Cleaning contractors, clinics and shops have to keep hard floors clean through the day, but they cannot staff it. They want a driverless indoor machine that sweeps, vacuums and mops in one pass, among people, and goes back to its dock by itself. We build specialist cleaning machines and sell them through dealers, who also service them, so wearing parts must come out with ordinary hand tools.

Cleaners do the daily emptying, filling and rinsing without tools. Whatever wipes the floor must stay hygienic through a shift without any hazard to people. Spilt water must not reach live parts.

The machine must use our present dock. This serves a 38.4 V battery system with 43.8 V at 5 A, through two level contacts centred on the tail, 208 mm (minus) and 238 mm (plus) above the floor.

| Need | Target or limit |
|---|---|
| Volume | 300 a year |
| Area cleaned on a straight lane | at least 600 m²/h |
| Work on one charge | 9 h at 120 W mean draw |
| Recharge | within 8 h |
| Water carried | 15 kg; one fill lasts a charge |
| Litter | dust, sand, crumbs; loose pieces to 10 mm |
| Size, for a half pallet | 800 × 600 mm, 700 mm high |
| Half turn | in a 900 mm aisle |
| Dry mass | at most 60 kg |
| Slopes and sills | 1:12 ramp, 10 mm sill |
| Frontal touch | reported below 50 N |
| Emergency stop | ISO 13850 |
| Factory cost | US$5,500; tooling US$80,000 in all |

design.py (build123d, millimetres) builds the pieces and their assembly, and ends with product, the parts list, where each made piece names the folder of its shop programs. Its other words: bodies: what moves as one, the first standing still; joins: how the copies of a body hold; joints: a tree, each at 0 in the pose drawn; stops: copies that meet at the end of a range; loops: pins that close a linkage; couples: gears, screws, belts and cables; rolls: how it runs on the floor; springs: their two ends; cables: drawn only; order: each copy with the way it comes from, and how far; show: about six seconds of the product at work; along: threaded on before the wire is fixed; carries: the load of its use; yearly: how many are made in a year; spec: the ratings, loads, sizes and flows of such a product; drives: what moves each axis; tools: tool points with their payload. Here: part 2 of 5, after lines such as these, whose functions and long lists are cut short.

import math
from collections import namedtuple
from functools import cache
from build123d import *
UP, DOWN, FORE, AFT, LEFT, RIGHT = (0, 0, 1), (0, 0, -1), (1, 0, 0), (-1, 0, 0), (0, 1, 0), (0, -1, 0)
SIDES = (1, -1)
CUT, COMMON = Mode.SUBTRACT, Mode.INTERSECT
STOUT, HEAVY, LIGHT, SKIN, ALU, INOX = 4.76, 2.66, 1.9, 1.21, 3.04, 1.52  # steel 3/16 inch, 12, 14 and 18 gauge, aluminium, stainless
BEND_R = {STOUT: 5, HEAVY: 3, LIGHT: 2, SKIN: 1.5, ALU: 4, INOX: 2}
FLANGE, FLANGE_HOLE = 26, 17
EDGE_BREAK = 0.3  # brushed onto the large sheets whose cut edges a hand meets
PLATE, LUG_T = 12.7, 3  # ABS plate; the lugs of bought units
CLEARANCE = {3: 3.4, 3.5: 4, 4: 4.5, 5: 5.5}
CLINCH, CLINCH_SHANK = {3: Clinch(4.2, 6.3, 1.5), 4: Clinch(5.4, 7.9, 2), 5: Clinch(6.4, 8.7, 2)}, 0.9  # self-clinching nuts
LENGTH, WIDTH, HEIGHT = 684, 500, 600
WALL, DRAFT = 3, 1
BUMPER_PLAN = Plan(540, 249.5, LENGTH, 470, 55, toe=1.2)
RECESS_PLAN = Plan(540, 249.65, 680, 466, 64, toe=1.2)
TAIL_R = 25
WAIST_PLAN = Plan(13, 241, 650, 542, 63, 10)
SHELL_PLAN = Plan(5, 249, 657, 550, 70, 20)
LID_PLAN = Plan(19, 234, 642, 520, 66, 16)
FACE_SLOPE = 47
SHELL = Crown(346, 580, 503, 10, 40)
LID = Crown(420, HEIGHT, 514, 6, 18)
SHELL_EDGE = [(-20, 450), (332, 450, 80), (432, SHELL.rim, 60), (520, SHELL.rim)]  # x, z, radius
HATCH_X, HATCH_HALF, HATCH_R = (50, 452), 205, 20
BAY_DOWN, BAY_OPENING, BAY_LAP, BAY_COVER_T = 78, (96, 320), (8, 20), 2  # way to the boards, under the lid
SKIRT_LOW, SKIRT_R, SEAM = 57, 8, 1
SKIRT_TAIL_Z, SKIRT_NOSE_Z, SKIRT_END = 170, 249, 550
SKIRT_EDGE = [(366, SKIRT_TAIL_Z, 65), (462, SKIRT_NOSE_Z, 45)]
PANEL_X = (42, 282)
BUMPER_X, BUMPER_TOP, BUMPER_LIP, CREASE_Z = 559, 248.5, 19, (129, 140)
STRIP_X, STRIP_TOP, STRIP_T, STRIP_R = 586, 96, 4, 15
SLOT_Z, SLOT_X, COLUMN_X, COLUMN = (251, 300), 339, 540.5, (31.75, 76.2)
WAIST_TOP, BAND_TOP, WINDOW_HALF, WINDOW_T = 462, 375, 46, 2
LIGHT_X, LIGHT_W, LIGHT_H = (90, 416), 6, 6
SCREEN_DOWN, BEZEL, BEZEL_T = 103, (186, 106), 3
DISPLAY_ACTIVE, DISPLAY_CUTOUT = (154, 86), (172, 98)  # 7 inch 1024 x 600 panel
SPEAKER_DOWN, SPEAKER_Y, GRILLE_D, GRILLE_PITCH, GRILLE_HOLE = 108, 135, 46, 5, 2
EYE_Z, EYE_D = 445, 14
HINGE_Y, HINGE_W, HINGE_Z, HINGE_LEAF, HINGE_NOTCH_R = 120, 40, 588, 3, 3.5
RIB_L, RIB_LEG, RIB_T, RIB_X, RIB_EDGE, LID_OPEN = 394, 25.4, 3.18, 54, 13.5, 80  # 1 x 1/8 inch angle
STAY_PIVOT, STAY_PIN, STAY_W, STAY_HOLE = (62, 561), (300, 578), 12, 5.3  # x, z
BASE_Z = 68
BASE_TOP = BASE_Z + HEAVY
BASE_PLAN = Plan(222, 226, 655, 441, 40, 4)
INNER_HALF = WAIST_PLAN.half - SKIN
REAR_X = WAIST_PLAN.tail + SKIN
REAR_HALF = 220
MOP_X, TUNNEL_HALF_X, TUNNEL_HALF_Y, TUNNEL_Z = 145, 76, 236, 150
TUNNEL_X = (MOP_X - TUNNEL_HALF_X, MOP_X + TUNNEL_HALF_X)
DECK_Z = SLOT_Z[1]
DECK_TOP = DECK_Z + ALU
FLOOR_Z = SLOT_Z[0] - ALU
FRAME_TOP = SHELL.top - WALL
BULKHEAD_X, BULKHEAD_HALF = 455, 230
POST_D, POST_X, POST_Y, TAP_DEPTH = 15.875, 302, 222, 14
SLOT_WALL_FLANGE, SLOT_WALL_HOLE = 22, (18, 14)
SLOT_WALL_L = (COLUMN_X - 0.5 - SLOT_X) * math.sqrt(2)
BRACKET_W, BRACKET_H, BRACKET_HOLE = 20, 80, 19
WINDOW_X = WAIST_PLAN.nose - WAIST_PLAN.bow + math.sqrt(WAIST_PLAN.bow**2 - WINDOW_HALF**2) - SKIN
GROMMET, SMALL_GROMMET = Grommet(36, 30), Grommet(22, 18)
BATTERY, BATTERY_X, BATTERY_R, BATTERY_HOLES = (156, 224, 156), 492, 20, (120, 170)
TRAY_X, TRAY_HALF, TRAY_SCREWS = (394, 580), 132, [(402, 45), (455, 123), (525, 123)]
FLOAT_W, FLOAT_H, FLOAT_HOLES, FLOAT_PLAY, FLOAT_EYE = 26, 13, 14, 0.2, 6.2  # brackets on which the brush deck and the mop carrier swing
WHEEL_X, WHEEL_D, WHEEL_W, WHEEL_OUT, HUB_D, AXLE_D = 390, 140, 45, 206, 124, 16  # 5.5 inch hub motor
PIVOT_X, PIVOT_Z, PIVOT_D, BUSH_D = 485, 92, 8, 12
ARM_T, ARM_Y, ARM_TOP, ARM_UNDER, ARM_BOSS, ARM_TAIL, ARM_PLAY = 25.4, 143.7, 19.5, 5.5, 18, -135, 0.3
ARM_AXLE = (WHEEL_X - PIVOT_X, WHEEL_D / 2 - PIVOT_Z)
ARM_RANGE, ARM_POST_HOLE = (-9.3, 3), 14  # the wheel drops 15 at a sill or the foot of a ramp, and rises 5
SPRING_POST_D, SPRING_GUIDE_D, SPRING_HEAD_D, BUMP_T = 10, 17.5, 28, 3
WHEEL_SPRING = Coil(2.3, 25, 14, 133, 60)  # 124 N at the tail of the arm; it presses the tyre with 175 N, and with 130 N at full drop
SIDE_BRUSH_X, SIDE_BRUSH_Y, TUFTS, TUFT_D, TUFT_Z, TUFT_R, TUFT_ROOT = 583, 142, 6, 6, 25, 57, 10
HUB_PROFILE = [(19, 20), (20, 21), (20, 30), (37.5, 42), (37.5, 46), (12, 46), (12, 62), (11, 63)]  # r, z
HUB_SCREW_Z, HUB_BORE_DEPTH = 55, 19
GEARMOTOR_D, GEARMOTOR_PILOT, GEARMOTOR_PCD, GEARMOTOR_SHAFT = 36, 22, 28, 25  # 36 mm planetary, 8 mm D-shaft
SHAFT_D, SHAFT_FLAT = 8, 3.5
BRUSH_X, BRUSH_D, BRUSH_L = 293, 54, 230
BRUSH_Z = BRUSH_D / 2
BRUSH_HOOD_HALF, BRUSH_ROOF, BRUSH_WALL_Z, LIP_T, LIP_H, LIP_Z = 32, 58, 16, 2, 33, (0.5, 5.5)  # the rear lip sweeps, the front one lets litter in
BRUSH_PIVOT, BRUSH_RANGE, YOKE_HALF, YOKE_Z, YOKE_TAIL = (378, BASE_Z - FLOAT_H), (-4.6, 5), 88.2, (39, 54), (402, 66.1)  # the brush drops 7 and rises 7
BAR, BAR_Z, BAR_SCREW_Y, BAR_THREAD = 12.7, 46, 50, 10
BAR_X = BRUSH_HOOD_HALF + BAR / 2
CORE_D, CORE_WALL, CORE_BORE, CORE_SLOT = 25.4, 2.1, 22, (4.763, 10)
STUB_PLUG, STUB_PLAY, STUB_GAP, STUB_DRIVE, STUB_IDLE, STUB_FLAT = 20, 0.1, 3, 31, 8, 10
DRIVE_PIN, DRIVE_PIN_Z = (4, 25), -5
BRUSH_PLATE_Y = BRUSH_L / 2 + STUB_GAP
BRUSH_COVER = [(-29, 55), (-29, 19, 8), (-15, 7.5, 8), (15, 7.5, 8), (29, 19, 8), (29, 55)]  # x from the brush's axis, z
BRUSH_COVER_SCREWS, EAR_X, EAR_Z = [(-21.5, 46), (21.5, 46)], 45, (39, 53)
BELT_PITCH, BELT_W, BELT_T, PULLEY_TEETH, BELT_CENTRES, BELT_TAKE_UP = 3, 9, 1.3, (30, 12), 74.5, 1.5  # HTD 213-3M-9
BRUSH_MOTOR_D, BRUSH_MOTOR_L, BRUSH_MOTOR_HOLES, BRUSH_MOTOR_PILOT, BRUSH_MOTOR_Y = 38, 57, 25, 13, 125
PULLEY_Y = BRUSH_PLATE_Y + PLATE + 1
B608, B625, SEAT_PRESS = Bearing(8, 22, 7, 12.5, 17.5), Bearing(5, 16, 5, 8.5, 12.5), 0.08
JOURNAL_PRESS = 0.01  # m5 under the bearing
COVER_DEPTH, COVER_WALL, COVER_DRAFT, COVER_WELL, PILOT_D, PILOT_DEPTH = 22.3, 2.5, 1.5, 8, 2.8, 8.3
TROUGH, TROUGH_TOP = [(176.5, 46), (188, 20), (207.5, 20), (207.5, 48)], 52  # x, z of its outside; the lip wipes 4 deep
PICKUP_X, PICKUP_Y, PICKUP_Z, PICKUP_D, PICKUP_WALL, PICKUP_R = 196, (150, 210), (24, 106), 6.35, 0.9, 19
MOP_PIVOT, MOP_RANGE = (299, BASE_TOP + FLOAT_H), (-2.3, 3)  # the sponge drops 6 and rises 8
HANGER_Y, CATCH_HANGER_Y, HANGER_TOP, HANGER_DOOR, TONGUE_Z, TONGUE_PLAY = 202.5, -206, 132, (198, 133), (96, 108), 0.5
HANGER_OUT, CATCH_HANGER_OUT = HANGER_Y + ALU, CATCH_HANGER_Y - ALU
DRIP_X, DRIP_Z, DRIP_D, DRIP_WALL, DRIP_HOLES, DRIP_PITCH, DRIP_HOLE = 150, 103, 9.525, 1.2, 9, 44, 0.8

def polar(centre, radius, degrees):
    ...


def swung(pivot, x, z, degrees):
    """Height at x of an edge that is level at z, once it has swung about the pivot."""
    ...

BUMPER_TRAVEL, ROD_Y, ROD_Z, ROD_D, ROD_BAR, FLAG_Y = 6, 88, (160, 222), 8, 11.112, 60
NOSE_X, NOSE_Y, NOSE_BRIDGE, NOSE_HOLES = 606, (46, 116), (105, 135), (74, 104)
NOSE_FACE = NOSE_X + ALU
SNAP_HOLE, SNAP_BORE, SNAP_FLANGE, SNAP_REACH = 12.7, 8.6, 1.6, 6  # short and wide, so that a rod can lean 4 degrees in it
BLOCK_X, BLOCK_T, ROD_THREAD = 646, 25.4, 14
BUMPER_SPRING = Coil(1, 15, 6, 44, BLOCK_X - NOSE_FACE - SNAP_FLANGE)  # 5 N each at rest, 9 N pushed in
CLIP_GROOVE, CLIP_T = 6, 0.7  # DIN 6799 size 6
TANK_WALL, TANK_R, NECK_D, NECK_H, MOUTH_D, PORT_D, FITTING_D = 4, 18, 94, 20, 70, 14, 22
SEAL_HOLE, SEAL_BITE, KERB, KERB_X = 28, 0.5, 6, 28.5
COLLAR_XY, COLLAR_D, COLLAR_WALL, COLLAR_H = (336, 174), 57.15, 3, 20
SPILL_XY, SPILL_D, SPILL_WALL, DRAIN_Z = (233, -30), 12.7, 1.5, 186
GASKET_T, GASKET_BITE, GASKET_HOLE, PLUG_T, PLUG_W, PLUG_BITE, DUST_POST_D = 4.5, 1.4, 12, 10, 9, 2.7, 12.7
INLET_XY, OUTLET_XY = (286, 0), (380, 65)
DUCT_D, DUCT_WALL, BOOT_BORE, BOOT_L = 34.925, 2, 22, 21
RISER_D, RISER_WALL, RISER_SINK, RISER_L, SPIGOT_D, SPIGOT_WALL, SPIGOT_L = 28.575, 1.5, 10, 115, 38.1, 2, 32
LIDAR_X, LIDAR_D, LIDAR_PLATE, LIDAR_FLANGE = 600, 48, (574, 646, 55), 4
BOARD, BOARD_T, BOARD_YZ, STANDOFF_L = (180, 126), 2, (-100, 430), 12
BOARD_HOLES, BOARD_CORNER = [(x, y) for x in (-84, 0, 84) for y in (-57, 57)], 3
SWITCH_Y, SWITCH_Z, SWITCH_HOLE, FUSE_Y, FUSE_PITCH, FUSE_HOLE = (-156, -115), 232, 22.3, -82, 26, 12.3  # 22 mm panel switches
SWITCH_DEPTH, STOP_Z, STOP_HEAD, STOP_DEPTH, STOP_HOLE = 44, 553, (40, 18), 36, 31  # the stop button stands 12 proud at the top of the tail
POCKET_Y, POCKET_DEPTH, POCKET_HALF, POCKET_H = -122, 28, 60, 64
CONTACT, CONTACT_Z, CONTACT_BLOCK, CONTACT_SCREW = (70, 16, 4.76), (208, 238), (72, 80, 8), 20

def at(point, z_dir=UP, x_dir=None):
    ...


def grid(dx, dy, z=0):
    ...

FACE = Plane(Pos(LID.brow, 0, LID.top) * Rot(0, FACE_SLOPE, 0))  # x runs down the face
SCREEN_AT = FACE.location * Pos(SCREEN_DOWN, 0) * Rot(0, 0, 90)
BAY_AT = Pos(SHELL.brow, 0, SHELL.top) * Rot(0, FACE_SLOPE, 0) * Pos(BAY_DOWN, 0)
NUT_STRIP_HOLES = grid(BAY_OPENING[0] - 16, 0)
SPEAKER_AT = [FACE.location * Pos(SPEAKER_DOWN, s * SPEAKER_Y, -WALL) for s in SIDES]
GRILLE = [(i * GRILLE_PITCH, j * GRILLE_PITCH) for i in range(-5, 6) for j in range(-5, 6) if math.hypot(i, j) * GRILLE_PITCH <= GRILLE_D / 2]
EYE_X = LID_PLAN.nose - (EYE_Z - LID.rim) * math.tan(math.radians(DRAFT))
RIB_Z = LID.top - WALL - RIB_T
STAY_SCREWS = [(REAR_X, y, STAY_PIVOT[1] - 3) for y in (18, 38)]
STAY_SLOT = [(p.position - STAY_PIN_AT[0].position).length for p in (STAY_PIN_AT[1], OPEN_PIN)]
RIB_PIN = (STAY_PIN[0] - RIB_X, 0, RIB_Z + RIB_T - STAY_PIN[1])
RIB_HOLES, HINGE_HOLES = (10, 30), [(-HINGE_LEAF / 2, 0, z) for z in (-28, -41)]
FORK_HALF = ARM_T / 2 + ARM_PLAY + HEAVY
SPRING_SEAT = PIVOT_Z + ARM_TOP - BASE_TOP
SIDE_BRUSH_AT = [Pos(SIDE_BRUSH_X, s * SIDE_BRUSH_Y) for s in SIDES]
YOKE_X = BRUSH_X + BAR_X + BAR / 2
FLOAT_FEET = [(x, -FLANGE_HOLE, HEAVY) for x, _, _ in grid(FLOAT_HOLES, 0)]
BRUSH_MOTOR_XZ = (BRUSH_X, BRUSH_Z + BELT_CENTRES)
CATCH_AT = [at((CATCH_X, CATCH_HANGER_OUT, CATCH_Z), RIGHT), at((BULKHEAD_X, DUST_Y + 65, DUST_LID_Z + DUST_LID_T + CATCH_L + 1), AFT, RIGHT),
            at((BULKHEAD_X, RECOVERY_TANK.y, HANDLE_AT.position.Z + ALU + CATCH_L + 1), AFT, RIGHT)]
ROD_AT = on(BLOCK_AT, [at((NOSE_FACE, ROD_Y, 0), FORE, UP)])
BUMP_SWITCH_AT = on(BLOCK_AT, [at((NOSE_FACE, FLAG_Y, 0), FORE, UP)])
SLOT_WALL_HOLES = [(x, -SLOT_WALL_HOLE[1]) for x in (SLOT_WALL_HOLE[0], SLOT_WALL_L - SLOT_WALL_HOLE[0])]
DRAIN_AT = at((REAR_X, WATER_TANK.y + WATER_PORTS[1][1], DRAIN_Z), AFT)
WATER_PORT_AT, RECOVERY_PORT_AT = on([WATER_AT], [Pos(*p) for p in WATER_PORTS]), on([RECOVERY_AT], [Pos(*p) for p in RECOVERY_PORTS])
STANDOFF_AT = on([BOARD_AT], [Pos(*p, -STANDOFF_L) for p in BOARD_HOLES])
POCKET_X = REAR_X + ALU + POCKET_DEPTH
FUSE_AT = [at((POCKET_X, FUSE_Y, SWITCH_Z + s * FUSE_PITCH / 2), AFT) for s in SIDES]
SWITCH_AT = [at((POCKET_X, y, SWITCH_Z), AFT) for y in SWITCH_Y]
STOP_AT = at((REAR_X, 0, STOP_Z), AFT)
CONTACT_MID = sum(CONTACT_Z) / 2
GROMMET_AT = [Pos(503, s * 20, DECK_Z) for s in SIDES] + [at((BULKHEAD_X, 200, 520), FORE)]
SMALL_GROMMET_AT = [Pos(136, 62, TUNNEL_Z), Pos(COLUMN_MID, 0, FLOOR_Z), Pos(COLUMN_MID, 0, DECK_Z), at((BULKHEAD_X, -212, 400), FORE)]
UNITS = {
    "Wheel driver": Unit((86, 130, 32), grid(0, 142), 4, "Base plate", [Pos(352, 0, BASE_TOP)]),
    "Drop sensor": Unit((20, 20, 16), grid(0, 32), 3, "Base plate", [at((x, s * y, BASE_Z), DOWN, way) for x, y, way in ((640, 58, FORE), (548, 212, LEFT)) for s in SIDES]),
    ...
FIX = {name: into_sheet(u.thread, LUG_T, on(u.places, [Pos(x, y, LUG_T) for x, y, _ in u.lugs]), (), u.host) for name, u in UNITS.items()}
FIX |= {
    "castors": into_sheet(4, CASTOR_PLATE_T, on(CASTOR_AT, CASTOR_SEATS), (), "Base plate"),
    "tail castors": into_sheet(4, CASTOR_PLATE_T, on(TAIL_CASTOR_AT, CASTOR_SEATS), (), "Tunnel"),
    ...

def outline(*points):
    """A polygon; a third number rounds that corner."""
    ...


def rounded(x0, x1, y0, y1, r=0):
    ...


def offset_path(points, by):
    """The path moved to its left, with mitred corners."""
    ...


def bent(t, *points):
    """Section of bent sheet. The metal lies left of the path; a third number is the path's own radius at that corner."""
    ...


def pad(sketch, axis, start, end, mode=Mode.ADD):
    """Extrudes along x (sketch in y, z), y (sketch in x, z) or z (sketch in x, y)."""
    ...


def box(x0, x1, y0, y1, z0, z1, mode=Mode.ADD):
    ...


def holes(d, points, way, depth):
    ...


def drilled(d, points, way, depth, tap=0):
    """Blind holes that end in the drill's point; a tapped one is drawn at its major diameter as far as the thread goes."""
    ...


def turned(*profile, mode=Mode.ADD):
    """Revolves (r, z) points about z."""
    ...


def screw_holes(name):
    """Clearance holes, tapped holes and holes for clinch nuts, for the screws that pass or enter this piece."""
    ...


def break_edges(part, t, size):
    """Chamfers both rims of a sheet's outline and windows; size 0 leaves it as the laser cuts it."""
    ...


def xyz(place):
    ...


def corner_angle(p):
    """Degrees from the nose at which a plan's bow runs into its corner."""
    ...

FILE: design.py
def plan(p, inset=0):
    """Outline from above: straight flanks, a bowed nose between two corners, a square tail."""
    centre, angle = (p.nose - p.bow, 0), corner_angle(p)
    flank, half = polar(polar(centre, p.bow - p.corner, angle), p.corner - inset, 90 - p.toe)
    blend, tail = polar(centre, p.bow - inset, angle), p.tail + inset * bool(p.tail_r)
    wide = half + (flank - tail) * math.tan(math.radians(p.toe))
    with BuildSketch(mode=Mode.PRIVATE) as sketch:
        with BuildLine():
            Polyline((flank, half), (tail, wide), (tail, -wide), (flank, -half))
            RadiusArc((flank, -half), (blend[0], -blend[1]), inset - p.corner)
            ThreePointArc((blend[0], -blend[1]), (p.nose - inset, 0), blend)
            RadiusArc(blend, (flank, half), inset - p.corner)
        make_face()
        if p.tail_r > inset:
            fillet(sketch.vertices().group_by(Axis.X)[0], p.tail_r - inset)
    return sketch.sketch


# ================================================================ covers, vacuum formed in ABS
@cache
def crown(p, c, inset=0, past=0):
    """Drafted body with a flat top and a sloped face; `past` carries it on below its rim."""
    top, brow = c.top - inset, c.brow - inset * math.tan(math.radians(FACE_SLOPE / 2))
    with BuildPart() as part:
        foot = Plane.XY.offset(c.rim - past) * plan(p, inset - past * math.tan(math.radians(DRAFT)))
        extrude(foot, top - c.rim + past, dir=UP, taper=DRAFT)
        split(bisect_by=Plane((brow, 0, top), z_dir=FACE.z_dir), keep=Keep.BOTTOM)
        fillet([e for e in part.edges().filter_by(Axis.Y) if abs(e.center().X - brow) < 0.1], c.brow_r - inset)
        roof = [e for f in part.faces() if f.normal_at().Z > 0.3 for e in f.edges()]
        fillet([e for e in roof if roof.count(e) == 1], c.edge_r - inset)
    return part.part


def shoulder():
    """The upper shell's top from the side, on which the lid shuts: x, z, radius."""
    return [(-20, SHELL.top), (SHELL.brow, SHELL.top, SHELL.brow_r), polar((SHELL.brow, SHELL.top), 260, -FACE_SLOPE)]


def hinge_notch(y, z0, z1):
    return rounded(y - HINGE_W / 2 - 4, y + HINGE_W / 2 + 4, z0, z1, HINGE_NOTCH_R)


SHELL_NOTCH, LID_NOTCH = (HINGE_Z - 52, HEIGHT, REAR_X + 7), (SHELL.top - 20, RIB_Z + 1, LID_PLAN.tail + 15)  # z from, z to, x reached


def bay_opening():
    a, b = (size / 2 for size in BAY_OPENING)
    return BAY_AT * rounded(-a, a, -b, b, HATCH_R)


def make_upper_shell():
    with BuildPart() as part:
        add(crown(SHELL_PLAN, SHELL))
        add(crown(SHELL_PLAN, SHELL, WALL, 5), mode=CUT)
        pad(outline(*SHELL_EDGE, (SHELL_EDGE[-1][0], 300), (SHELL_EDGE[0][0], 300)), "y", -WIDTH, WIDTH, CUT)
        pad(rounded(*HATCH_X, -HATCH_HALF, HATCH_HALF, HATCH_R), "z", SHELL.top - 10, HEIGHT, CUT)
        for s in SIDES:
            pad(hinge_notch(s * HINGE_Y, *SHELL_NOTCH[:2]), "x", 0, SHELL_NOTCH[2], CUT)
        holes(STOP_HOLE, [xyz(STOP_AT)], AFT, REAR_X)
        extrude(bay_opening(), WALL + 1, dir=-FACE.z_dir, mode=CUT)
        screw_holes("Upper shell")
    return part.part


def make_bay_cover():
    with BuildPart() as part:
        with BuildSketch():
            RectangleRounded(*(size + 2 * lap for size, lap in zip(BAY_OPENING, BAY_LAP)), 8)
        extrude(amount=BAY_COVER_T)
        holes(CLEARANCE[3], [xyz(BAY_AT.inverse() * seat) for seat in FIX["bay cover"].seats], DOWN, BAY_COVER_T)
    return part.part


def make_nut_strip():
    with BuildPart() as part:
        with BuildSketch():
            RectangleRounded(BAY_OPENING[0], BAY_LAP[1] - 4, 3)
        extrude(amount=ALU)
        holes(3, NUT_STRIP_HOLES, UP, ALU)
    return part.part


def make_lid():
    edge = shoulder()
    with BuildPart() as part:
        add(crown(LID_PLAN, LID))
        add(crown(LID_PLAN, LID, WALL, 5), mode=CUT)
        pad(outline(*edge, (edge[0][0], edge[-1][1])), "y", -WIDTH, WIDTH, CUT)
        w, h = DISPLAY_CUTOUT
        extrude(SCREEN_AT * rounded(-w / 2, w / 2, -h / 2, h / 2, HINGE_NOTCH_R), WALL + 1, dir=-FACE.z_dir, mode=CUT)
        holes(GRILLE_HOLE, [xyz(p * Pos(x, y, -1)) for p in SPEAKER_AT for x, y in GRILLE], FACE.z_dir, WALL + 2)
        holes(EYE_D, [(EYE_X + 2, 0, EYE_Z)], AFT, WALL + 4)
        for s in SIDES:
            pad(hinge_notch(s * HINGE_Y, *LID_NOTCH[:2]), "x", 0, LID_NOTCH[2], CUT)
    return part.part


def make_bezel():
    (w, h), (a, b) = BEZEL, DISPLAY_ACTIVE
    with BuildPart() as part:
        with BuildSketch():
            RectangleRounded(w, h, 4)
            RectangleRounded(a + 1, b + 1, 1, mode=CUT)
        extrude(amount=BEZEL_T)
    return part.part


def make_lid_rib():
    with BuildPart() as part:
        pad(outline((0, 0), (RIB_LEG, 0), (RIB_LEG, RIB_T), (RIB_T, RIB_T), (RIB_T, RIB_LEG), (0, RIB_LEG)), "x", 0, RIB_L)
        holes(3, [(x, RIB_EDGE, 0) for x in RIB_HOLES], UP, RIB_T)
        holes(4, [RIB_PIN], LEFT, RIB_T)
    return part.part


def make_lid_stay():
    """The end of its slot stops the open lid."""
    shut, opened = STAY_SLOT
    with BuildPart() as part:
        with BuildSketch():
            SlotCenterPoint((opened / 2 + 1, 0), (0, 0), STAY_W)
            Circle(STAY_HOLE / 2, mode=CUT)
            SlotCenterPoint(((shut - 2 + opened) / 2, 0), (opened, 0), STAY_HOLE, mode=CUT)
        extrude(amount=LIGHT)
    return part.part


def make_stay_bracket():
    (x, z), rear, y = STAY_PIVOT, REAR_X + ALU, -STOUT
    with BuildPart() as part:
        pad(bent(STOUT, (rear, 45), (rear, y), (x + 8, y)), "z", z - 15, z + 8)
        holes(4, [(x, y, z)], LEFT, STOUT)
        holes(4, STAY_SCREWS, FORE, ALU + STOUT)
    return part.part


@cache
def skirt_body(side, inset=0, past=6):
    """The flank's skirt as one long pad with a rounded rim; it runs on past its tail and its foot."""
    rim = [(0, SKIRT_TAIL_Z), *SKIRT_EDGE, (SKIRT_END, SKIRT_NOSE_Z, SKIRT_R + 1), (SKIRT_END, SKIRT_LOW - 25)]
    with BuildPart() as part:
        pad(outline(*offset_path(rim, -inset), (0, SKIRT_LOW - 25)), "y", side * (WAIST_PLAN.half - past), side * (WIDTH / 2 - inset))
        fillet(part.faces().sort_by(Axis((0, 0, 0), (0, side, 0)))[-1].edges(), SKIRT_R - inset)
    return part.part


def skirt(side, x0, x1):
    with BuildPart() as part:
        add(skirt_body(side))
        add(skirt_body(side, WALL, 8), mode=CUT)
        box(x0, x1, side * (WAIST_PLAN.half + 0.5), side * WIDTH, SKIRT_LOW, HEIGHT, COMMON)
    return part.part


def make_left_skirt():
    return skirt(1, PANEL_X[0] + SEAM / 2, LENGTH)


def make_right_skirt():
    return skirt(-1, PANEL_X[1] + SEAM / 2, LENGTH)


def make_mop_panel():
    return skirt(-1, PANEL_X[0] + SEAM / 2, PANEL_X[1] - SEAM / 2)


@cache
def tail_body(inset=0):
    with BuildPart() as part:
        seam = PANEL_X[0] - SEAM / 2
        grow = 10 * math.tan(math.radians(DRAFT)) - inset
        mouth = Plane.YZ.offset(seam + 10) * rounded(-WIDTH / 2 - grow, WIDTH / 2 + grow, SKIRT_LOW - 25 - grow, SKIRT_TAIL_Z + grow)
        extrude(mouth, seam + 10 - inset, dir=AFT, taper=DRAFT)
        fillet(part.edges().group_by(Axis.X)[0].filter_by(Axis.Z), TAIL_R - inset)
        fillet([e for e in part.edges() if e.center().X < seam and (e.bounding_box().size.Z < 2)], SKIRT_R - inset)
    return part.part


def make_rear_skirt():
    with BuildPart() as part:
        add(tail_body())
        add(tail_body(WALL), mode=CUT)
        box(-1, PANEL_X[0] - SEAM / 2, -WIDTH, WIDTH, SKIRT_LOW, HEIGHT, COMMON)
        pad(plan(WAIST_PLAN, -0.5), "z", SKIRT_TAIL_Z - 20, HEIGHT, CUT)
    return part.part


@cache
def bumper_body(inset=0):
    """The nose, set back below its crease; top and foot are drafted toward the front."""
    low, high = (z + inset / 4 for z in CREASE_Z)
    with BuildPart() as part:
        pad(plan(BUMPER_PLAN, inset), "z", high, BUMPER_TOP + 5)
        split(bisect_by=Plane(Pos(BUMPER_X, 0, BUMPER_TOP - inset) * Rot(0, BUMPER_PLAN.toe, 0)), keep=Keep.BOTTOM)
        fillet(part.faces().sort_by(Axis.Z)[-1].edges().sort_by(Axis.X)[1:], SKIRT_R - inset)
        loft([Plane.XY.offset(low) * plan(RECESS_PLAN, inset), Plane.XY.offset(high) * plan(BUMPER_PLAN, inset)], ruled=True)
        pad(plan(RECESS_PLAN, inset), "z", 20, low)
        split(bisect_by=Plane(Pos(LENGTH, 0, SKIRT_LOW - 10 - inset) * Rot(0, -3, 0)), keep=Keep.TOP)
    return part.part


def make_bumper():
    with BuildPart() as part:
        add(bumper_body())
        add(bumper_body(WALL), mode=CUT)
        box(BUMPER_X, LENGTH + 1, -WIDTH, WIDTH, SKIRT_LOW, HEIGHT, COMMON)
        pad(plan(BUMPER_PLAN, BUMPER_LIP), "z", BUMPER_TOP - 12, HEIGHT, CUT)
    return part.part


def make_rubbing_strip():
    with BuildPart() as part:
        pad(plan(RECESS_PLAN, -STRIP_T), "z", SKIRT_LOW - 1, STRIP_TOP + 1)
        pad(plan(RECESS_PLAN), "z", 0, HEIGHT, CUT)
        pad(outline((STRIP_X, SKIRT_LOW), (LENGTH + 1, SKIRT_LOW), (LENGTH + 1, STRIP_TOP), (STRIP_X, STRIP_TOP, STRIP_R)), "y", -WIDTH, WIDTH, COMMON)
    return part.part


def make_skirt_bracket():
    with BuildPart() as part:
        pad(bent(LIGHT, (-BRACKET_HOLE - 8, -LIGHT), (0, -LIGHT), (0, BRACKET_H)), "x", -BRACKET_W / 2, BRACKET_W / 2)
        holes(CLEARANCE[4], [(0, -BRACKET_HOLE, 0)], DOWN, LIGHT)
    return part.part


# ================================================================ black waist and lidar slot
def waist(side, edge_break):
    p, angle = WAIST_PLAN, corner_angle(WAIST_PLAN)
    centre, last = (p.nose - p.bow, 0), math.degrees(math.asin(WINDOW_HALF / p.bow))
    flank = polar(centre, p.bow - p.corner, angle)[0]
    corner = (flank + p.corner * math.tan(math.radians(90 - angle) / 2), p.half, p.corner - 2)  # short flats between the rolled arcs
    bow = (*polar(centre, p.bow / math.cos(math.radians(angle - last) / 2), (angle + last) / 2), p.bow - 20)
    path = [(WINDOW_X + SKIN, 8), (WINDOW_X + SKIN, WINDOW_HALF), bow, corner, (p.tail, p.half, p.tail_r + SKIN + 0.1), (p.tail, REAR_HALF - 18)]
    with BuildPart() as part:
        pad(bent(SKIN, *path), "z", BASE_Z, WAIST_TOP)
        pad(outline((345, WAIST_TOP + 1), (433, BAND_TOP), (LENGTH, BAND_TOP), (LENGTH, WAIST_TOP + 1)), "y", 0, WIDTH, CUT)
        slot = [(SLOT_X, SLOT_Z[1]), (SLOT_X, SLOT_Z[0]), (SKIRT_END - 6, SLOT_Z[0], 2), (SKIRT_END - 6, 0), (LENGTH, 0), (LENGTH, SLOT_Z[1])]
        pad(outline(*slot), "y", 0, WIDTH, CUT)
        box(600, LENGTH, 0, WINDOW_HALF + 2, 0, SHELL.rim + 2, CUT)
        holes(5.5, [(LIGHT_X[0] + 6, WIDTH / 2, SHELL_EDGE[0][1] - LIGHT_H / 2)], RIGHT, 15)  # lead of the light strip
        screw_holes("Waist")
        if side < 0:
            pad(rounded(*TUNNEL_X, 0, TUNNEL_Z - 2, 8), "y", REAR_HALF, WIDTH, CUT)  # door of the mop module
            mirror(about=Plane.XZ, mode=Mode.REPLACE)
        break_edges(part, SKIN, edge_break)
    return part.part


def make_left_waist(edge_break=EDGE_BREAK):
    return waist(1, edge_break)


def make_right_waist(edge_break=EDGE_BREAK):
    return waist(-1, edge_break)


def make_camera_window():
    with BuildPart() as part:
        pad(rounded(-WINDOW_HALF - 1.5, WINDOW_HALF + 1.5, SLOT_Z[1], SHELL.rim + 1.5, 1), "x", 0, WINDOW_T)
    return part.part


def make_camera_bracket():
    with BuildPart() as part:
        pad(bent(LIGHT, (WINDOW_X - 46, DECK_TOP), (WINDOW_X, DECK_TOP), (WINDOW_X, BAND_TOP)), "y", 1 - WINDOW_HALF, WINDOW_HALF - 1)
        pad(rounded(-36, 36, DECK_TOP + 10, DECK_TOP + 32, 4), "x", WINDOW_X - 3, LENGTH, CUT)
        screw_holes("Camera bracket")
    return part.part


def make_slot_floor(edge_break=EDGE_BREAK):
    back = SLOT_WALL_FLANGE * math.sqrt(2) + 2
    half = INNER_HALF - 0.2
    rear = [(SLOT_X - back + 12, half), (SLOT_X - back + 12, half - 12), (COLUMN_X - back, COLUMN[1] / 2, 10)]
    with BuildPart() as part:
        pad(plan(BUMPER_PLAN._replace(toe=0), BUMPER_LIP + BUMPER_TRAVEL + 3), "z", FLOOR_Z, SLOT_Z[0])
        box(0, SKIRT_END, -half, half, FLOOR_Z, SLOT_Z[0])
        pad(outline((-1, WIDTH), (rear[0][0], WIDTH), *rear[1:], *[(x, -y, *r) for x, y, *r in rear[:0:-1]], (rear[0][0], -WIDTH), (-1, -WIDTH)), "z", 0, HEIGHT, CUT)
        holes(LIDAR_D + 1, [(LIDAR_X, 0, 0)], UP, HEIGHT)
        holes(SMALL_GROMMET.hole, [xyz(SMALL_GROMMET_AT[1])], UP, ALU)
        screw_holes("Slot floor")
        break_edges(part, ALU, edge_break)
    return part.part


def make_slot_wall():
    half = (SLOT_Z[1] - SLOT_Z[0]) / 2
    with BuildPart() as part:
        pad(bent(LIGHT, (-SLOT_WALL_FLANGE, -half), (0, -half), (0, half), (-SLOT_WALL_FLANGE, half)), "x", 0, SLOT_WALL_L)
        holes(CLINCH[4].shank, [(x, y, -half) for x, y in SLOT_WALL_HOLES], UP, 2 * half)
    return part.part


def make_column():
    with BuildPart() as part:
        with BuildSketch():
            RectangleRounded(*COLUMN, 4)
            offset(amount=-2, mode=CUT)
        extrude(amount=SLOT_Z[1] - SLOT_Z[0])
    return part.part


def make_lidar_plate():
    x0, x1, half = LIDAR_PLATE
    with BuildPart() as part:
        pad(rounded(x0, x1, -half, half, 3), "z", SLOT_Z[0], SLOT_Z[0] + ALU)
        pad(rounded(x0 - 40, LIDAR_X + LIDAR_D / 2 + 0.5, -LIDAR_D / 2 - 0.5, LIDAR_D / 2 + 0.5, LIDAR_D / 2), "z", 0, HEIGHT, CUT)
        screw_holes("Lidar plate")
    return part.part


# ================================================================ chassis
def battery_outline(grow=0):
    a, b = BATTERY[0] / 2 + grow, BATTERY[1] / 2 + grow
    return rounded(BATTERY_X - a, BATTERY_X + a, -b, b, BATTERY_R + grow)


def make_battery_tray():
    """Comes out downward with the battery on it, and opens the way to the motors and the bumper's clips."""
    (x0, x1), half = TRAY_X, TRAY_HALF
    side = [(x0, 70, 8), (x0 + 46, half, 8), (x1 - 42, half, 8), (x1, half - 40, 8)]
    with BuildPart() as part:
        pad(outline(*side, *[(x, -y, r) for x, y, r in side[::-1]]), "z", BASE_Z - HEAVY, BASE_Z)
        screw_holes("Battery tray")
    return part.part


def make_base_plate(edge_break=EDGE_BREAK):
    edge, wheel_in = BASE_Z + FLANGE, WHEEL_OUT - WHEEL_W - 3
    well = [(314, wheel_in, 6), (363, wheel_in, 3), (363, 126, 4), (374, 126, 3), (374, 94, 6), (404, 94, 6), (404, 126, 3), (444, 126, 4), (444, wheel_in, 3), (466, wheel_in, 6), (466, WHEEL_OUT + 5, 6), (314, WHEEL_OUT + 5, 6)]
    with BuildPart() as part:
        pad(plan(BASE_PLAN), "z", BASE_Z, BASE_TOP)
        pad(bent(HEAVY, (-INNER_HALF, edge), (-INNER_HALF, BASE_Z), (INNER_HALF, BASE_Z), (INNER_HALF, edge)), "x", BASE_PLAN.tail, 540)
        for s in SIDES:
            pad(outline(*[(x, s * y, r) for x, y, r in well]), "z", 0, HEIGHT, CUT)
        pad(rounded(BRUSH_X - 24, BRUSH_X + 24, BRUSH_MOTOR_Y - FLANGE, PULLEY_Y + 14, 4), "z", 0, HEIGHT, CUT)  # the brush's motor bracket and belt rise through here
        pad(battery_outline(2), "z", 0, HEIGHT, CUT)
        holes(DUCT_D + 0.2, [(*INLET_XY, 0)], UP, HEIGHT)
        holes(SPILL_D + 0.3, [(*SPILL_XY, 0)], UP, HEIGHT)
        holes(GEARMOTOR_PILOT + 0.2, [xyz(p) for p in SIDE_BRUSH_AT], UP, HEIGHT)
        holes(8, [(*xyz(p)[:2], 0) for p in UNITS["Drop sensor"].places], UP, HEIGHT)
        screw_holes("Base plate")
        break_edges(part, HEAVY, edge_break)
    return part.part


def make_tunnel():
    """Bridge over the mop module; its rear foot carries the tail castors. Two slots in its rear wall guide and stop the mop carrier."""
    (x0, x1), foot = TUNNEL_X, TUNNEL_X[1] + HEAVY + FLANGE - 1.5
    slot = [swung(MOP_PIVOT, x0 - HEAVY, z, turn) for z, turn in zip(TONGUE_Z, MOP_RANGE)]
    with BuildPart() as part:
        pad(bent(HEAVY, (REAR_X + 1, BASE_Z), (x0, BASE_Z), (x0, TUNNEL_Z), (x1, TUNNEL_Z), (x1, BASE_TOP), (foot, BASE_TOP)), "y", -TUNNEL_HALF_Y, TUNNEL_HALF_Y)
        for s in SIDES:
            box(x1 - 1, foot + 1, s * 176, s * WIDTH, 0, BASE_TOP + 8, CUT)  # room for the castors' screws
            box(x1 - 1, foot + 1, s * HANGER_DOOR[0], s * WIDTH, 0, HANGER_DOOR[1], CUT)  # the hangers pass here
            box(0, REAR_X + 12, s * (TUNNEL_HALF_Y - 8), s * WIDTH, 0, HEIGHT, CUT)  # corner of the waist
        for y in (HANGER_Y, CATCH_HANGER_OUT):
            box(x0 - HEAVY - 1, x0 + 1, y - TONGUE_PLAY, y + ALU + TONGUE_PLAY, *slot, CUT)
        box(x1 - 1, foot + 1, SPILL_XY[1] - SPILL_D, SPILL_XY[1] + SPILL_D, 0, BASE_TOP + 8, CUT)  # spill pipe
        pad(rounded(DRIP_X - 12, PICKUP_X + 10, 208, WIDTH, 6), "z", TUNNEL_Z - 1, HEIGHT, CUT)  # hoses
        holes(SMALL_GROMMET.hole, [xyz(SMALL_GROMMET_AT[0])], UP, HEAVY)  # leads of motor, lamp and switch
        holes(8, [xyz(p) for name in ("Tail drop sensor", "Panel switch") for p in UNITS[name].places], UP, HEAVY)
        screw_holes("Tunnel")
    return part.part


def make_float_bracket():
    with BuildPart() as part:
        half, top = FLOAT_W / 2, FLOAT_H + 8
        pad(bent(HEAVY, (-FLANGE, 0), (0, 0), (0, top)), "x", -half, half)
        pad(outline((-half, 0), (half, 0), (half, top, 4), (-half, top, 4)), "y", -FLANGE, 0, COMMON)
        holes(CLEARANCE[4], FLOAT_FEET, DOWN, HEAVY)
        holes(4, [(0, 0, FLOAT_H)], RIGHT, HEAVY)
    return part.part


def make_rear_panel(edge_break=EDGE_BREAK):
    w, h, _ = CONTACT_BLOCK
    with BuildPart() as part:
        pad(bent(ALU, (HATCH_X[0] - 2, FRAME_TOP), (REAR_X, FRAME_TOP), (REAR_X, BASE_TOP), (REAR_X + FLANGE, BASE_TOP)), "y", -REAR_HALF, REAR_HALF)
        for s in SIDES:
            box(0, 100, s * 125, s * WIDTH, 0, BASE_TOP + 9, CUT)
        pad(rounded(POCKET_Y - POCKET_HALF + 4, POCKET_Y + POCKET_HALF - 4, SWITCH_Z - POCKET_H / 2 + 4, SWITCH_Z + POCKET_H / 2 - 4, 8), "x", 0, 30, CUT)
        pad(rounded(-w / 2 + 7, w / 2 - 7, CONTACT_Z[0] - 9, CONTACT_Z[1] + 9, 4), "x", 0, 30, CUT)
        holes(16, [xyz(p) for p in UNITS["Dock receiver"].places], AFT, ALU)
        holes(SWITCH_HOLE, [xyz(STOP_AT)], FORE, ALU)
        holes(12.3, [xyz(DRAIN_AT)], FORE, ALU)
        for k in range(5):  # the blower's air leaves here
            pad(rounded(130 + 13 * k, 136 + 13 * k, 185, 262, 2.9), "x", 0, 30, CUT)
        screw_holes("Rear panel")
        break_edges(part, ALU, edge_break)
    return part.part


def make_deck(edge_break=EDGE_BREAK):
    rear, low = REAR_X + ALU, DECK_TOP - FLANGE
    with BuildPart() as part:
        pad(plan(WAIST_PLAN, SKIN + 0.3), "z", DECK_Z, DECK_TOP)
        box(WINDOW_X - 0.2, LENGTH, -WIDTH, WIDTH, 0, HEIGHT, CUT)
        box(0, rear + 11, -WIDTH, WIDTH, 0, HEIGHT, CUT)
        pad(bent(ALU, (rear + 12, DECK_TOP), (rear, DECK_TOP), (rear, low)), "y", 2 - REAR_HALF + 20, REAR_HALF - 22)
        holes(DUCT_D + 0.2, [(*INLET_XY, 0)], UP, HEIGHT)
        holes(SPIGOT_D + 1.4, [(*OUTLET_XY, 0)], UP, HEIGHT)
        holes(SEAL_HOLE, [xyz(p) for p in WATER_PORT_AT], DOWN, ALU)
        holes(FITTING_D + 0.3, [xyz(p) for p in RECOVERY_PORT_AT], DOWN, ALU)
        holes(COLLAR_D + 0.2, [(*COLLAR_XY, DECK_Z)], UP, ALU)
        holes(SPILL_D + 0.2, [(*SPILL_XY, DECK_Z)], UP, ALU)
        holes(GROMMET.hole, [xyz(p) for p in GROMMET_AT[:2]], UP, ALU)
        holes(SMALL_GROMMET.hole, [xyz(SMALL_GROMMET_AT[2])], UP, ALU)
        screw_holes("Deck")
        break_edges(part, ALU, edge_break)
    return part.part


def make_deck_post():
    return post(POST_D, DECK_Z - BASE_TOP)


def post(d, length):
    with BuildPart() as part:
        Cylinder(d / 2, length, align=(Align.CENTER, Align.CENTER, Align.MIN))
        chamfer(part.edges().filter_by(GeomType.CIRCLE), 0.5)
        drilled(4.2, [(0, 0, 0)], UP, TAP_DEPTH + 3.75, 5)
        drilled(4.2, [(0, 0, length)], DOWN, TAP_DEPTH + 3.75, 5)
    return part.part


def make_bulkhead():
    """Parts the wet bay from the dry one."""
    x = BULKHEAD_X
    with BuildPart() as part:
        pad(bent(ALU, (x + FLANGE, FRAME_TOP), (x, FRAME_TOP), (x, DECK_TOP), (x + FLANGE, DECK_TOP)), "y", -BULKHEAD_HALF, BULKHEAD_HALF)
        holes(GROMMET.hole, [xyz(GROMMET_AT[2])], FORE, ALU)
        holes(SMALL_GROMMET.hole, [xyz(SMALL_GROMMET_AT[3])], FORE, ALU)
        holes(4.2, [xyz(p) for p in STANDOFF_AT], FORE, ALU)
        holes(4, [xyz(p) for p in CATCH_AT[1:]], FORE, ALU)
        screw_holes("Bulkhead")
    return part.part


def make_switch_pocket():
    x, half = REAR_X + ALU, POCKET_HALF
    path = [(x, POCKET_Y + half + 24), (x, POCKET_Y + half), (POCKET_X, POCKET_Y + half), (POCKET_X, POCKET_Y - half), (x, POCKET_Y - half), (x, POCKET_Y - half - 24)]
    with BuildPart() as part:
        pad(bent(LIGHT, *path), "z", SWITCH_Z - POCKET_H / 2, SWITCH_Z + POCKET_H / 2)
        holes(SWITCH_HOLE, [xyz(p) for p in SWITCH_AT], FORE, LIGHT)
        holes(FUSE_HOLE, [xyz(p) for p in FUSE_AT], FORE, LIGHT)
        screw_holes("Switch pocket")
    return part.part

def make_contact_block():
    w, h, t = CONTACT_BLOCK
    with BuildPart() as part:
        pad(rounded(-w / 2 - 4, w / 2 + 4, CONTACT_MID - h / 2 - 4, CONTACT_MID + h / 2 + 4, 6), "x", REAR_X - t, REAR_X)
        screw_holes("Contact block")
    return part.part


def make_charging_contact():
    w, h, t = CONTACT
    with BuildPart() as part:
        pad(rounded(-w / 2, w / 2, -h / 2, h / 2, 3), "z", 0, t)
        holes(4, grid(2 * CONTACT_SCREW, 0), UP, t)
    return part.part


def make_control_board():
    with BuildPart() as part:
        with BuildSketch():
            RectangleRounded(*BOARD, BOARD_CORNER)
            with Locations(BOARD_HOLES):
                Circle(1.6, mode=CUT)
        extrude(amount=BOARD_T)
    return part.part


# ================================================================ wheel suspension
def arm_outline():
    x, z = ARM_AXLE
    tail = ARM_TAIL - 14
    boss = [(x - 20, ARM_UNDER, 10), (x - 14, z - ARM_BOSS, 14), (x + 15, z - ARM_BOSS, 14), (x + 40, -12, 20)]
    return outline((12, 12, 11), (x, ARM_TOP, 20), (tail, ARM_TOP, 2), (tail, ARM_UNDER, 2), *boss, (12, -12, 11))


def make_swing_arm():
    x, z = ARM_AXLE
    with BuildPart() as part:
        pad(arm_outline(), "y", -ARM_T / 2, ARM_T / 2)
        holes(BUSH_D, [(0, -ARM_T / 2, 0)], LEFT, ARM_T)
        holes(AXLE_D, [(x, -ARM_T / 2, z)], LEFT, ARM_T)
        chamfer([e for e in part.edges().filter_by(GeomType.CIRCLE) if e.is_closed], 0.4)
        holes(6, [(x, 0, z)], DOWN, ARM_BOSS)
        holes(ARM_POST_HOLE, [(ARM_TAIL, 0, ARM_TOP)], DOWN, ARM_TOP - ARM_UNDER)
    return part.part


def make_pivot_fork():
    foot = BASE_TOP - PIVOT_Z
    with BuildPart() as part:
        pad(bent(HEAVY, (-FORK_HALF, 11), (-FORK_HALF, foot), (FORK_HALF, foot), (FORK_HALF, 11)), "x", -18, 18)
        pad(outline((-18, foot), (18, foot), (18, 11, 10), (-18, 11, 10)), "y", -FORK_HALF, FORK_HALF, COMMON)
        holes(PIVOT_D, [(0, -FORK_HALF, 0)], LEFT, 2 * FORK_HALF)
        holes(CLINCH[5].shank, grid(20, 0, foot), UP, HEAVY)
    return part.part


def pivot_pin_profile():
    """The collar under its head is pressed 0.07 tight into the fork."""
    r, groove = PIVOT_D / 2 - 0.02, -2 * FORK_HALF - 0.2
    return [(r - 0.5, groove - 3.3), (r, groove - 2.8), (r, groove - 0.8), (CLIP_GROOVE / 2, groove - 0.8), (CLIP_GROOVE / 2, groove), (r, groove), (r, 0.2 - HEAVY), (r + 0.055, 0.5 - HEAVY), (r + 0.055, 0), (6, 0), (6, 2), (5.5, 2.5)]


def spindle(profile):
    with BuildPart() as part:
        turned((0, profile[0][1]), *profile, (0, profile[-1][1]))
    return part.part


def make_pivot_pin():
    return spindle(pivot_pin_profile())


def spring_post_profile():
    """The step inside the spring ends the arm's way up."""
    stop = swung((0, PIVOT_Z), ARM_TAIL - SPRING_GUIDE_D / 2, PIVOT_Z + ARM_TOP, ARM_RANGE[1]) - BASE_TOP
    head, r = SPRING_SEAT + WHEEL_SPRING.fitted, SPRING_POST_D / 2
    return [(r - 0.5, 0), (r, 0.5), (r, stop), (SPRING_GUIDE_D / 2, stop), (SPRING_GUIDE_D / 2, head), (SPRING_HEAD_D / 2, head), (SPRING_HEAD_D / 2, head + 3.5), (SPRING_HEAD_D / 2 - 0.5, head + 4)]


def make_spring_post():
    with BuildPart() as part:
        add(spindle(spring_post_profile()))
        drilled(4.2, [(0, 0, 0)], UP, TAP_DEPTH + 3.75, 5)
    return part.part


def tube(d, wall, length, start=0):
    with BuildPart() as part:
        with BuildSketch(Plane.XY.offset(start)):
            Circle(d / 2)
            Circle(d / 2 - wall, mode=CUT)
        extrude(amount=length)
    return part.part


def make_bump_stop():
    return tube(22, 5.8, BUMP_T)


def make_wheel_spring():
    return tube(WHEEL_SPRING.outer, WHEEL_SPRING.wire, WHEEL_SPRING.fitted)


# ================================================================ bumper guides
def make_nose_frame():
    """Two uprights and a bridge; the lidar hangs between them."""
    x, (inner, outer) = NOSE_X, NOSE_Y
    with BuildPart() as part:
        pad(bent(ALU, (x + FLANGE, FLOOR_Z), (x, FLOOR_Z), (x, BASE_TOP), (x + FLANGE, BASE_TOP)), "y", -outer, outer)
        for z0, z1 in ((0, NOSE_BRIDGE[0]), (NOSE_BRIDGE[1], HEIGHT)):
            pad(rounded(-inner, inner, z0, z1, 8), "x", x, LENGTH, CUT)
        holes(SNAP_HOLE, [xyz(p) for p in ROD_AT], AFT, ALU)
        holes(8, [xyz(p) for p in BUMP_SWITCH_AT], AFT, ALU)
        screw_holes("Nose frame")
    return part.part


def bumper_block_outline():
    """Glued inside the bumper; its blade enters the optical switch."""
    y0, y1, tip = FLAG_Y - 1.25, ROD_Y + 16, NOSE_FACE + 17
    with BuildSketch(mode=Mode.PRIVATE) as sketch:
        add(outline((tip, y0), (LENGTH, y0), (LENGTH, y1), (BLOCK_X, y1, 2), (BLOCK_X, y0 + 2.5, 6), (tip, y0 + 2.5)))
        add(plan(BUMPER_PLAN, WALL + 0.1), mode=COMMON)
    return sketch.sketch


def make_bumper_block():
    with BuildPart() as part:
        pad(bumper_block_outline(), "z", -BLOCK_T / 2, BLOCK_T / 2)
        drilled(5, [(BLOCK_X, ROD_Y, 0)], FORE, ROD_THREAD + 7, 6)
    return part.part


def bumper_rod_profile():
    """z from the face of the nose frame. The clip ends the way out, the step the way in."""
    r, bar, clip = ROD_D / 2, ROD_BAR / 2, -SNAP_REACH
    step, shoulder_z = SNAP_FLANGE + BUMPER_TRAVEL, BLOCK_X - NOSE_FACE
    tip = shoulder_z + ROD_THREAD
    return [(r - 0.5, clip - 4), (r, clip - 3.5), (r, clip - 0.8), (CLIP_GROOVE / 2, clip - 0.8), (CLIP_GROOVE / 2, clip), (r, clip), (r, step), (bar, step), (bar, shoulder_z),
            (2.3, shoulder_z), (2.3, shoulder_z + 2), (3, shoulder_z + 2), (3, tip - 0.7), (2.3, tip)]


def make_bumper_rod():
    return spindle(bumper_rod_profile())


def make_bumper_spring():
    return tube(BUMPER_SPRING.outer, BUMPER_SPRING.wire, BUMPER_SPRING.fitted)


# ================================================================ sweeping
def make_side_brush_hub():
    top = HUB_PROFILE[-1][1]
    with BuildPart() as part:
        add(spindle(HUB_PROFILE))
        drilled(SHAFT_D, [(0, 0, top)], DOWN, HUB_BORE_DEPTH)
        holes(4, [(0, 0, HUB_SCREW_Z)], FORE, 13)
        for k in range(TUFTS):
            way = (*polar((0, 0), -1, k * 360 / TUFTS), 0)
            drilled(TUFT_D, [(*polar((0, 0), HUB_PROFILE[1][0], k * 360 / TUFTS), TUFT_Z)], way, TUFT_ROOT)
    return part.part


def make_brush_hood():
    x0, x1 = BRUSH_X - BRUSH_HOOD_HALF, BRUSH_X + BRUSH_HOOD_HALF
    with BuildPart() as part:
        pad(bent(LIGHT, (x1, BRUSH_WALL_Z), (x1, BRUSH_ROOF), (x0, BRUSH_ROOF), (x0, BRUSH_WALL_Z)), "y", 0.2 - BRUSH_PLATE_Y, BRUSH_PLATE_Y - 0.2)
        holes(BOOT_BORE, [(*INLET_XY, BRUSH_ROOF)], DOWN, LIGHT)
        screw_holes("Brush hood")
    return part.part


def make_brush_bar():
    """Stiffens a wall of the hood; the end plates are screwed to its ends."""
    with BuildPart() as part:
        Box(BAR, 2 * BRUSH_PLATE_Y, BAR)
        holes(CLEARANCE[4], [(-BAR / 2, s * BAR_SCREW_Y, 0) for s in SIDES], FORE, BAR)
        for s in SIDES:
            drilled(3.3, [(0, s * BRUSH_PLATE_Y, 0)], (0, -s, 0), BAR_THREAD + 3, 4)
    return part.part


def make_brush_yoke():
    """Tows the brush deck, which rides on the bristles by its own weight. Its tails meet the base plate when the deck hangs free."""
    (x, z), (low, high), (end, top), half = BRUSH_PIVOT, YOKE_Z, YOKE_TAIL, YOKE_HALF + ALU
    with BuildPart() as part:
        pad(bent(ALU, (end, half), (YOKE_X, half), (YOKE_X, -half), (end, -half)), "z", low, top)
        side = outline((YOKE_X, low), (YOKE_X + 14, low, 10), (x + 10, z - 8, 10), (end, top - 8, 4), (end, top), (x + 10, top, 10), (YOKE_X + 14, high, 10), (YOKE_X, high))
        pad(side, "y", -half, half, COMMON)
        holes(FLOAT_EYE, [(x, -half, z)], LEFT, 2 * half)
        screw_holes("Brush yoke")
    return part.part


def make_brush_lip():
    with BuildPart() as part:
        pad(rounded(1 - BRUSH_PLATE_Y, BRUSH_PLATE_Y - 1, 0, LIP_H, 1), "x", -LIP_T / 2, LIP_T / 2)
    return part.part


def bearing_seat(b, x, y, z, through):
    """Seat from the inner face, blind or through, with a lead-in; its shoulder bears on the outer ring only."""
    r, back = (b.outer - SEAT_PRESS) / 2, b.outer_ring / 2 - 0.5
    depth = PLATE if through else b.width + 2
    profile = outline((0, 0), (r + 0.4, 0), (r, 0.4), (r, b.width), (back, b.width), (back, depth), (0, depth))
    add(at((x, y, z), LEFT) * Solid.revolve((Plane.XZ * profile).face(), 360, Axis.Z), mode=CUT)


def brush_plate_rim():
    """With an ear for each bar: two thumb screws free the right plate, and the roller slides out after it."""
    half, (low, high) = BRUSH_HOOD_HALF, EAR_Z
    side = [BRUSH_COVER[3], (half, 21.5, 8), (half, low, 3.4), (EAR_X, low, 3), (EAR_X, high, 3), (half, high, 3.4), (half - 5, BRUSH_ROOF - 0.5, 3)]
    return [*side, *[(-x, *rest) for x, *rest in side[::-1]]]


def make_brush_plate():
    with BuildPart() as part:
        pad(outline(*brush_plate_rim()), "y", 0, PLATE)
        bearing_seat(B608, 0, 0, BRUSH_Z, True)
        holes(CLEARANCE[4], [(s * BAR_X, 0, BAR_Z) for s in SIDES], LEFT, PLATE)
        drilled(PILOT_D, [(x, PLATE, z) for x, z in BRUSH_COVER_SCREWS], RIGHT, PILOT_DEPTH)
    return part.part


def cover_body(rim, screws, bevel, inset=0):
    """An end cover from outside (or, inset, the room in it), with a well for each screw."""
    grow = math.tan(math.radians(COVER_DRAFT)) * (COVER_DEPTH - COVER_WALL)
    (x0, top), (x1, _) = rim[0], rim[-1]
    path = offset_path([(x0, top + 12), *rim[1:-1], (x1, top + 12)], inset)
    with BuildPart() as part:
        extrude(Plane.XZ * outline(*path), COVER_DEPTH - inset, dir=LEFT, taper=COVER_DRAFT)
        if bevel:
            crease, slope = bevel
            split(bisect_by=Plane((0, COVER_DEPTH, crease), z_dir=(0, *polar((0, 0), 1, -slope))).offset(-inset), keep=Keep.BOTTOM)
            fillet(part.faces().sort_by(Axis.Y)[-1].edges().sort_by(Axis.Z)[0], 6 - inset)
        front = [e for f in part.faces() if f.normal_at().Y > 0.5 for e in f.edges()]
        fillet([e for e in front if front.count(e) == 1 and e.center().Z < top], 4 - inset)
        for x, z in screws:
            r, floor = COVER_WELL / 2 + 0.8 * inset, COVER_WALL - inset
            add(Solid.make_cone(r, r + grow, COVER_DEPTH, Plane((x, floor, z), z_dir=LEFT)), mode=CUT)
        if not inset:  # open at the top, for the belt or the gears
            split(bisect_by=Plane((0, 0, top), z_dir=(0, math.sin(math.radians(3)), math.cos(math.radians(3)))), keep=Keep.BOTTOM)
            for x, z in screws:
                add(Solid.make_cone(CLEARANCE[3.5] / 2, CLEARANCE[3.5] / 2 + 0.1, COVER_WALL, Plane((x, 0, z), z_dir=LEFT)), mode=CUT)
    return part.part


def end_cover(rim, screws, bevel=None):
    with BuildPart() as part:
        add(cover_body(rim, screws, bevel))
        add(cover_body(rim, screws, bevel, COVER_WALL), mode=CUT)
    return part.part


def make_brush_cover():
    return end_cover(BRUSH_COVER, BRUSH_COVER_SCREWS)


def make_motor_bracket():
    """The motor slides in its slots to tension the belt."""
    x, z = BRUSH_MOTOR_XZ
    y = BRUSH_MOTOR_Y + HEAVY
    with BuildPart() as part:
        pad(bent(HEAVY, (y - FLANGE, BRUSH_ROOF), (y, BRUSH_ROOF), (y, z + 18)), "x", x - 20, x + 20)
        with BuildSketch(Plane.XZ.offset(-y)):
            for aside, width in ((0, BRUSH_MOTOR_PILOT + 0.2), *[(s * BRUSH_MOTOR_HOLES / 2, CLEARANCE[3]) for s in SIDES]):
                SlotCenterPoint((x + aside, z), (x + aside, z + BELT_TAKE_UP), width)
        extrude(amount=HEAVY, mode=CUT)
        screw_holes("Motor bracket")
    return part.part


def core(length):
    """Tube with its ends bored for the stubs and slotted for the drive pin, so that it goes in either way round."""
    width, depth = CORE_SLOT
    with BuildPart() as part:
        add(tube(CORE_D, CORE_WALL, length, -length / 2))
        for s in SIDES:
            holes(CORE_BORE, [(0, 0, s * length / 2)], (0, 0, -s), STUB_PLUG + 2)
        chamfer(part.edges().filter_by(lambda e: e.geom_type == GeomType.CIRCLE and abs(e.arc_center.Z) > length / 2 - 1 and e.radius < CORE_D / 2 - 1), 0.3)
        with BuildSketch(Plane.XZ):
            with Locations((0, length / 2), (0, -length / 2)):
                SlotOverall(2 * depth, width, rotation=90)
        extrude(amount=CORE_D, both=True, mode=CUT)
    return part.part


def make_brush_core():
    return core(BRUSH_L)


def stub_profile(journal):
    """z from the end of the core tube, which slides off the plug; the stub stays in its bearing."""
    plug, r, end = (CORE_BORE - STUB_PLAY) / 2, SHAFT_D / 2, STUB_GAP + journal
    seat, seat_end = r + JOURNAL_PRESS / 2, STUB_GAP + B608.width
    return [(plug - 1.5, -STUB_PLUG), (plug, 4 - STUB_PLUG), (plug, 0), (CORE_D / 2 - 0.2, 0), (CORE_D / 2 - 0.2, 2), (5.5, 2), (5.5, STUB_GAP),
            (seat, STUB_GAP), (seat, seat_end - 0.5), (r, seat_end), (r, end - 0.5), (r - 0.5, end)]


def make_drive_stub():
    end = STUB_GAP + STUB_DRIVE
    with BuildPart() as part:
        add(spindle(stub_profile(STUB_DRIVE)))
        box(SHAFT_FLAT, SHAFT_D, -SHAFT_D, SHAFT_D, end - STUB_FLAT, end, CUT)
        holes(DRIVE_PIN[0], [(0, -CORE_D / 2, DRIVE_PIN_Z)], LEFT, CORE_D)
    return part.part


def make_idle_stub():
    return spindle(stub_profile(STUB_IDLE))


def make_duct():
    return tube(DUCT_D, DUCT_WALL, DECK_TOP + GASKET_BITE - BASE_Z)


# ================================================================ mop module
def trough_end_outline(play=0):
    """With play, the pocket in which the trough's end lies."""
    a, b, c, d = offset_path(TROUGH, -play)
    r, top = BEND_R[INOX] + INOX + play, TROUGH_TOP + play
    lean = (a[0] - b[0]) / (a[1] - b[1])
    return outline((a[0] + (top - a[1]) * lean, top, r), (*b, r), (*c, r), (d[0], top, r))
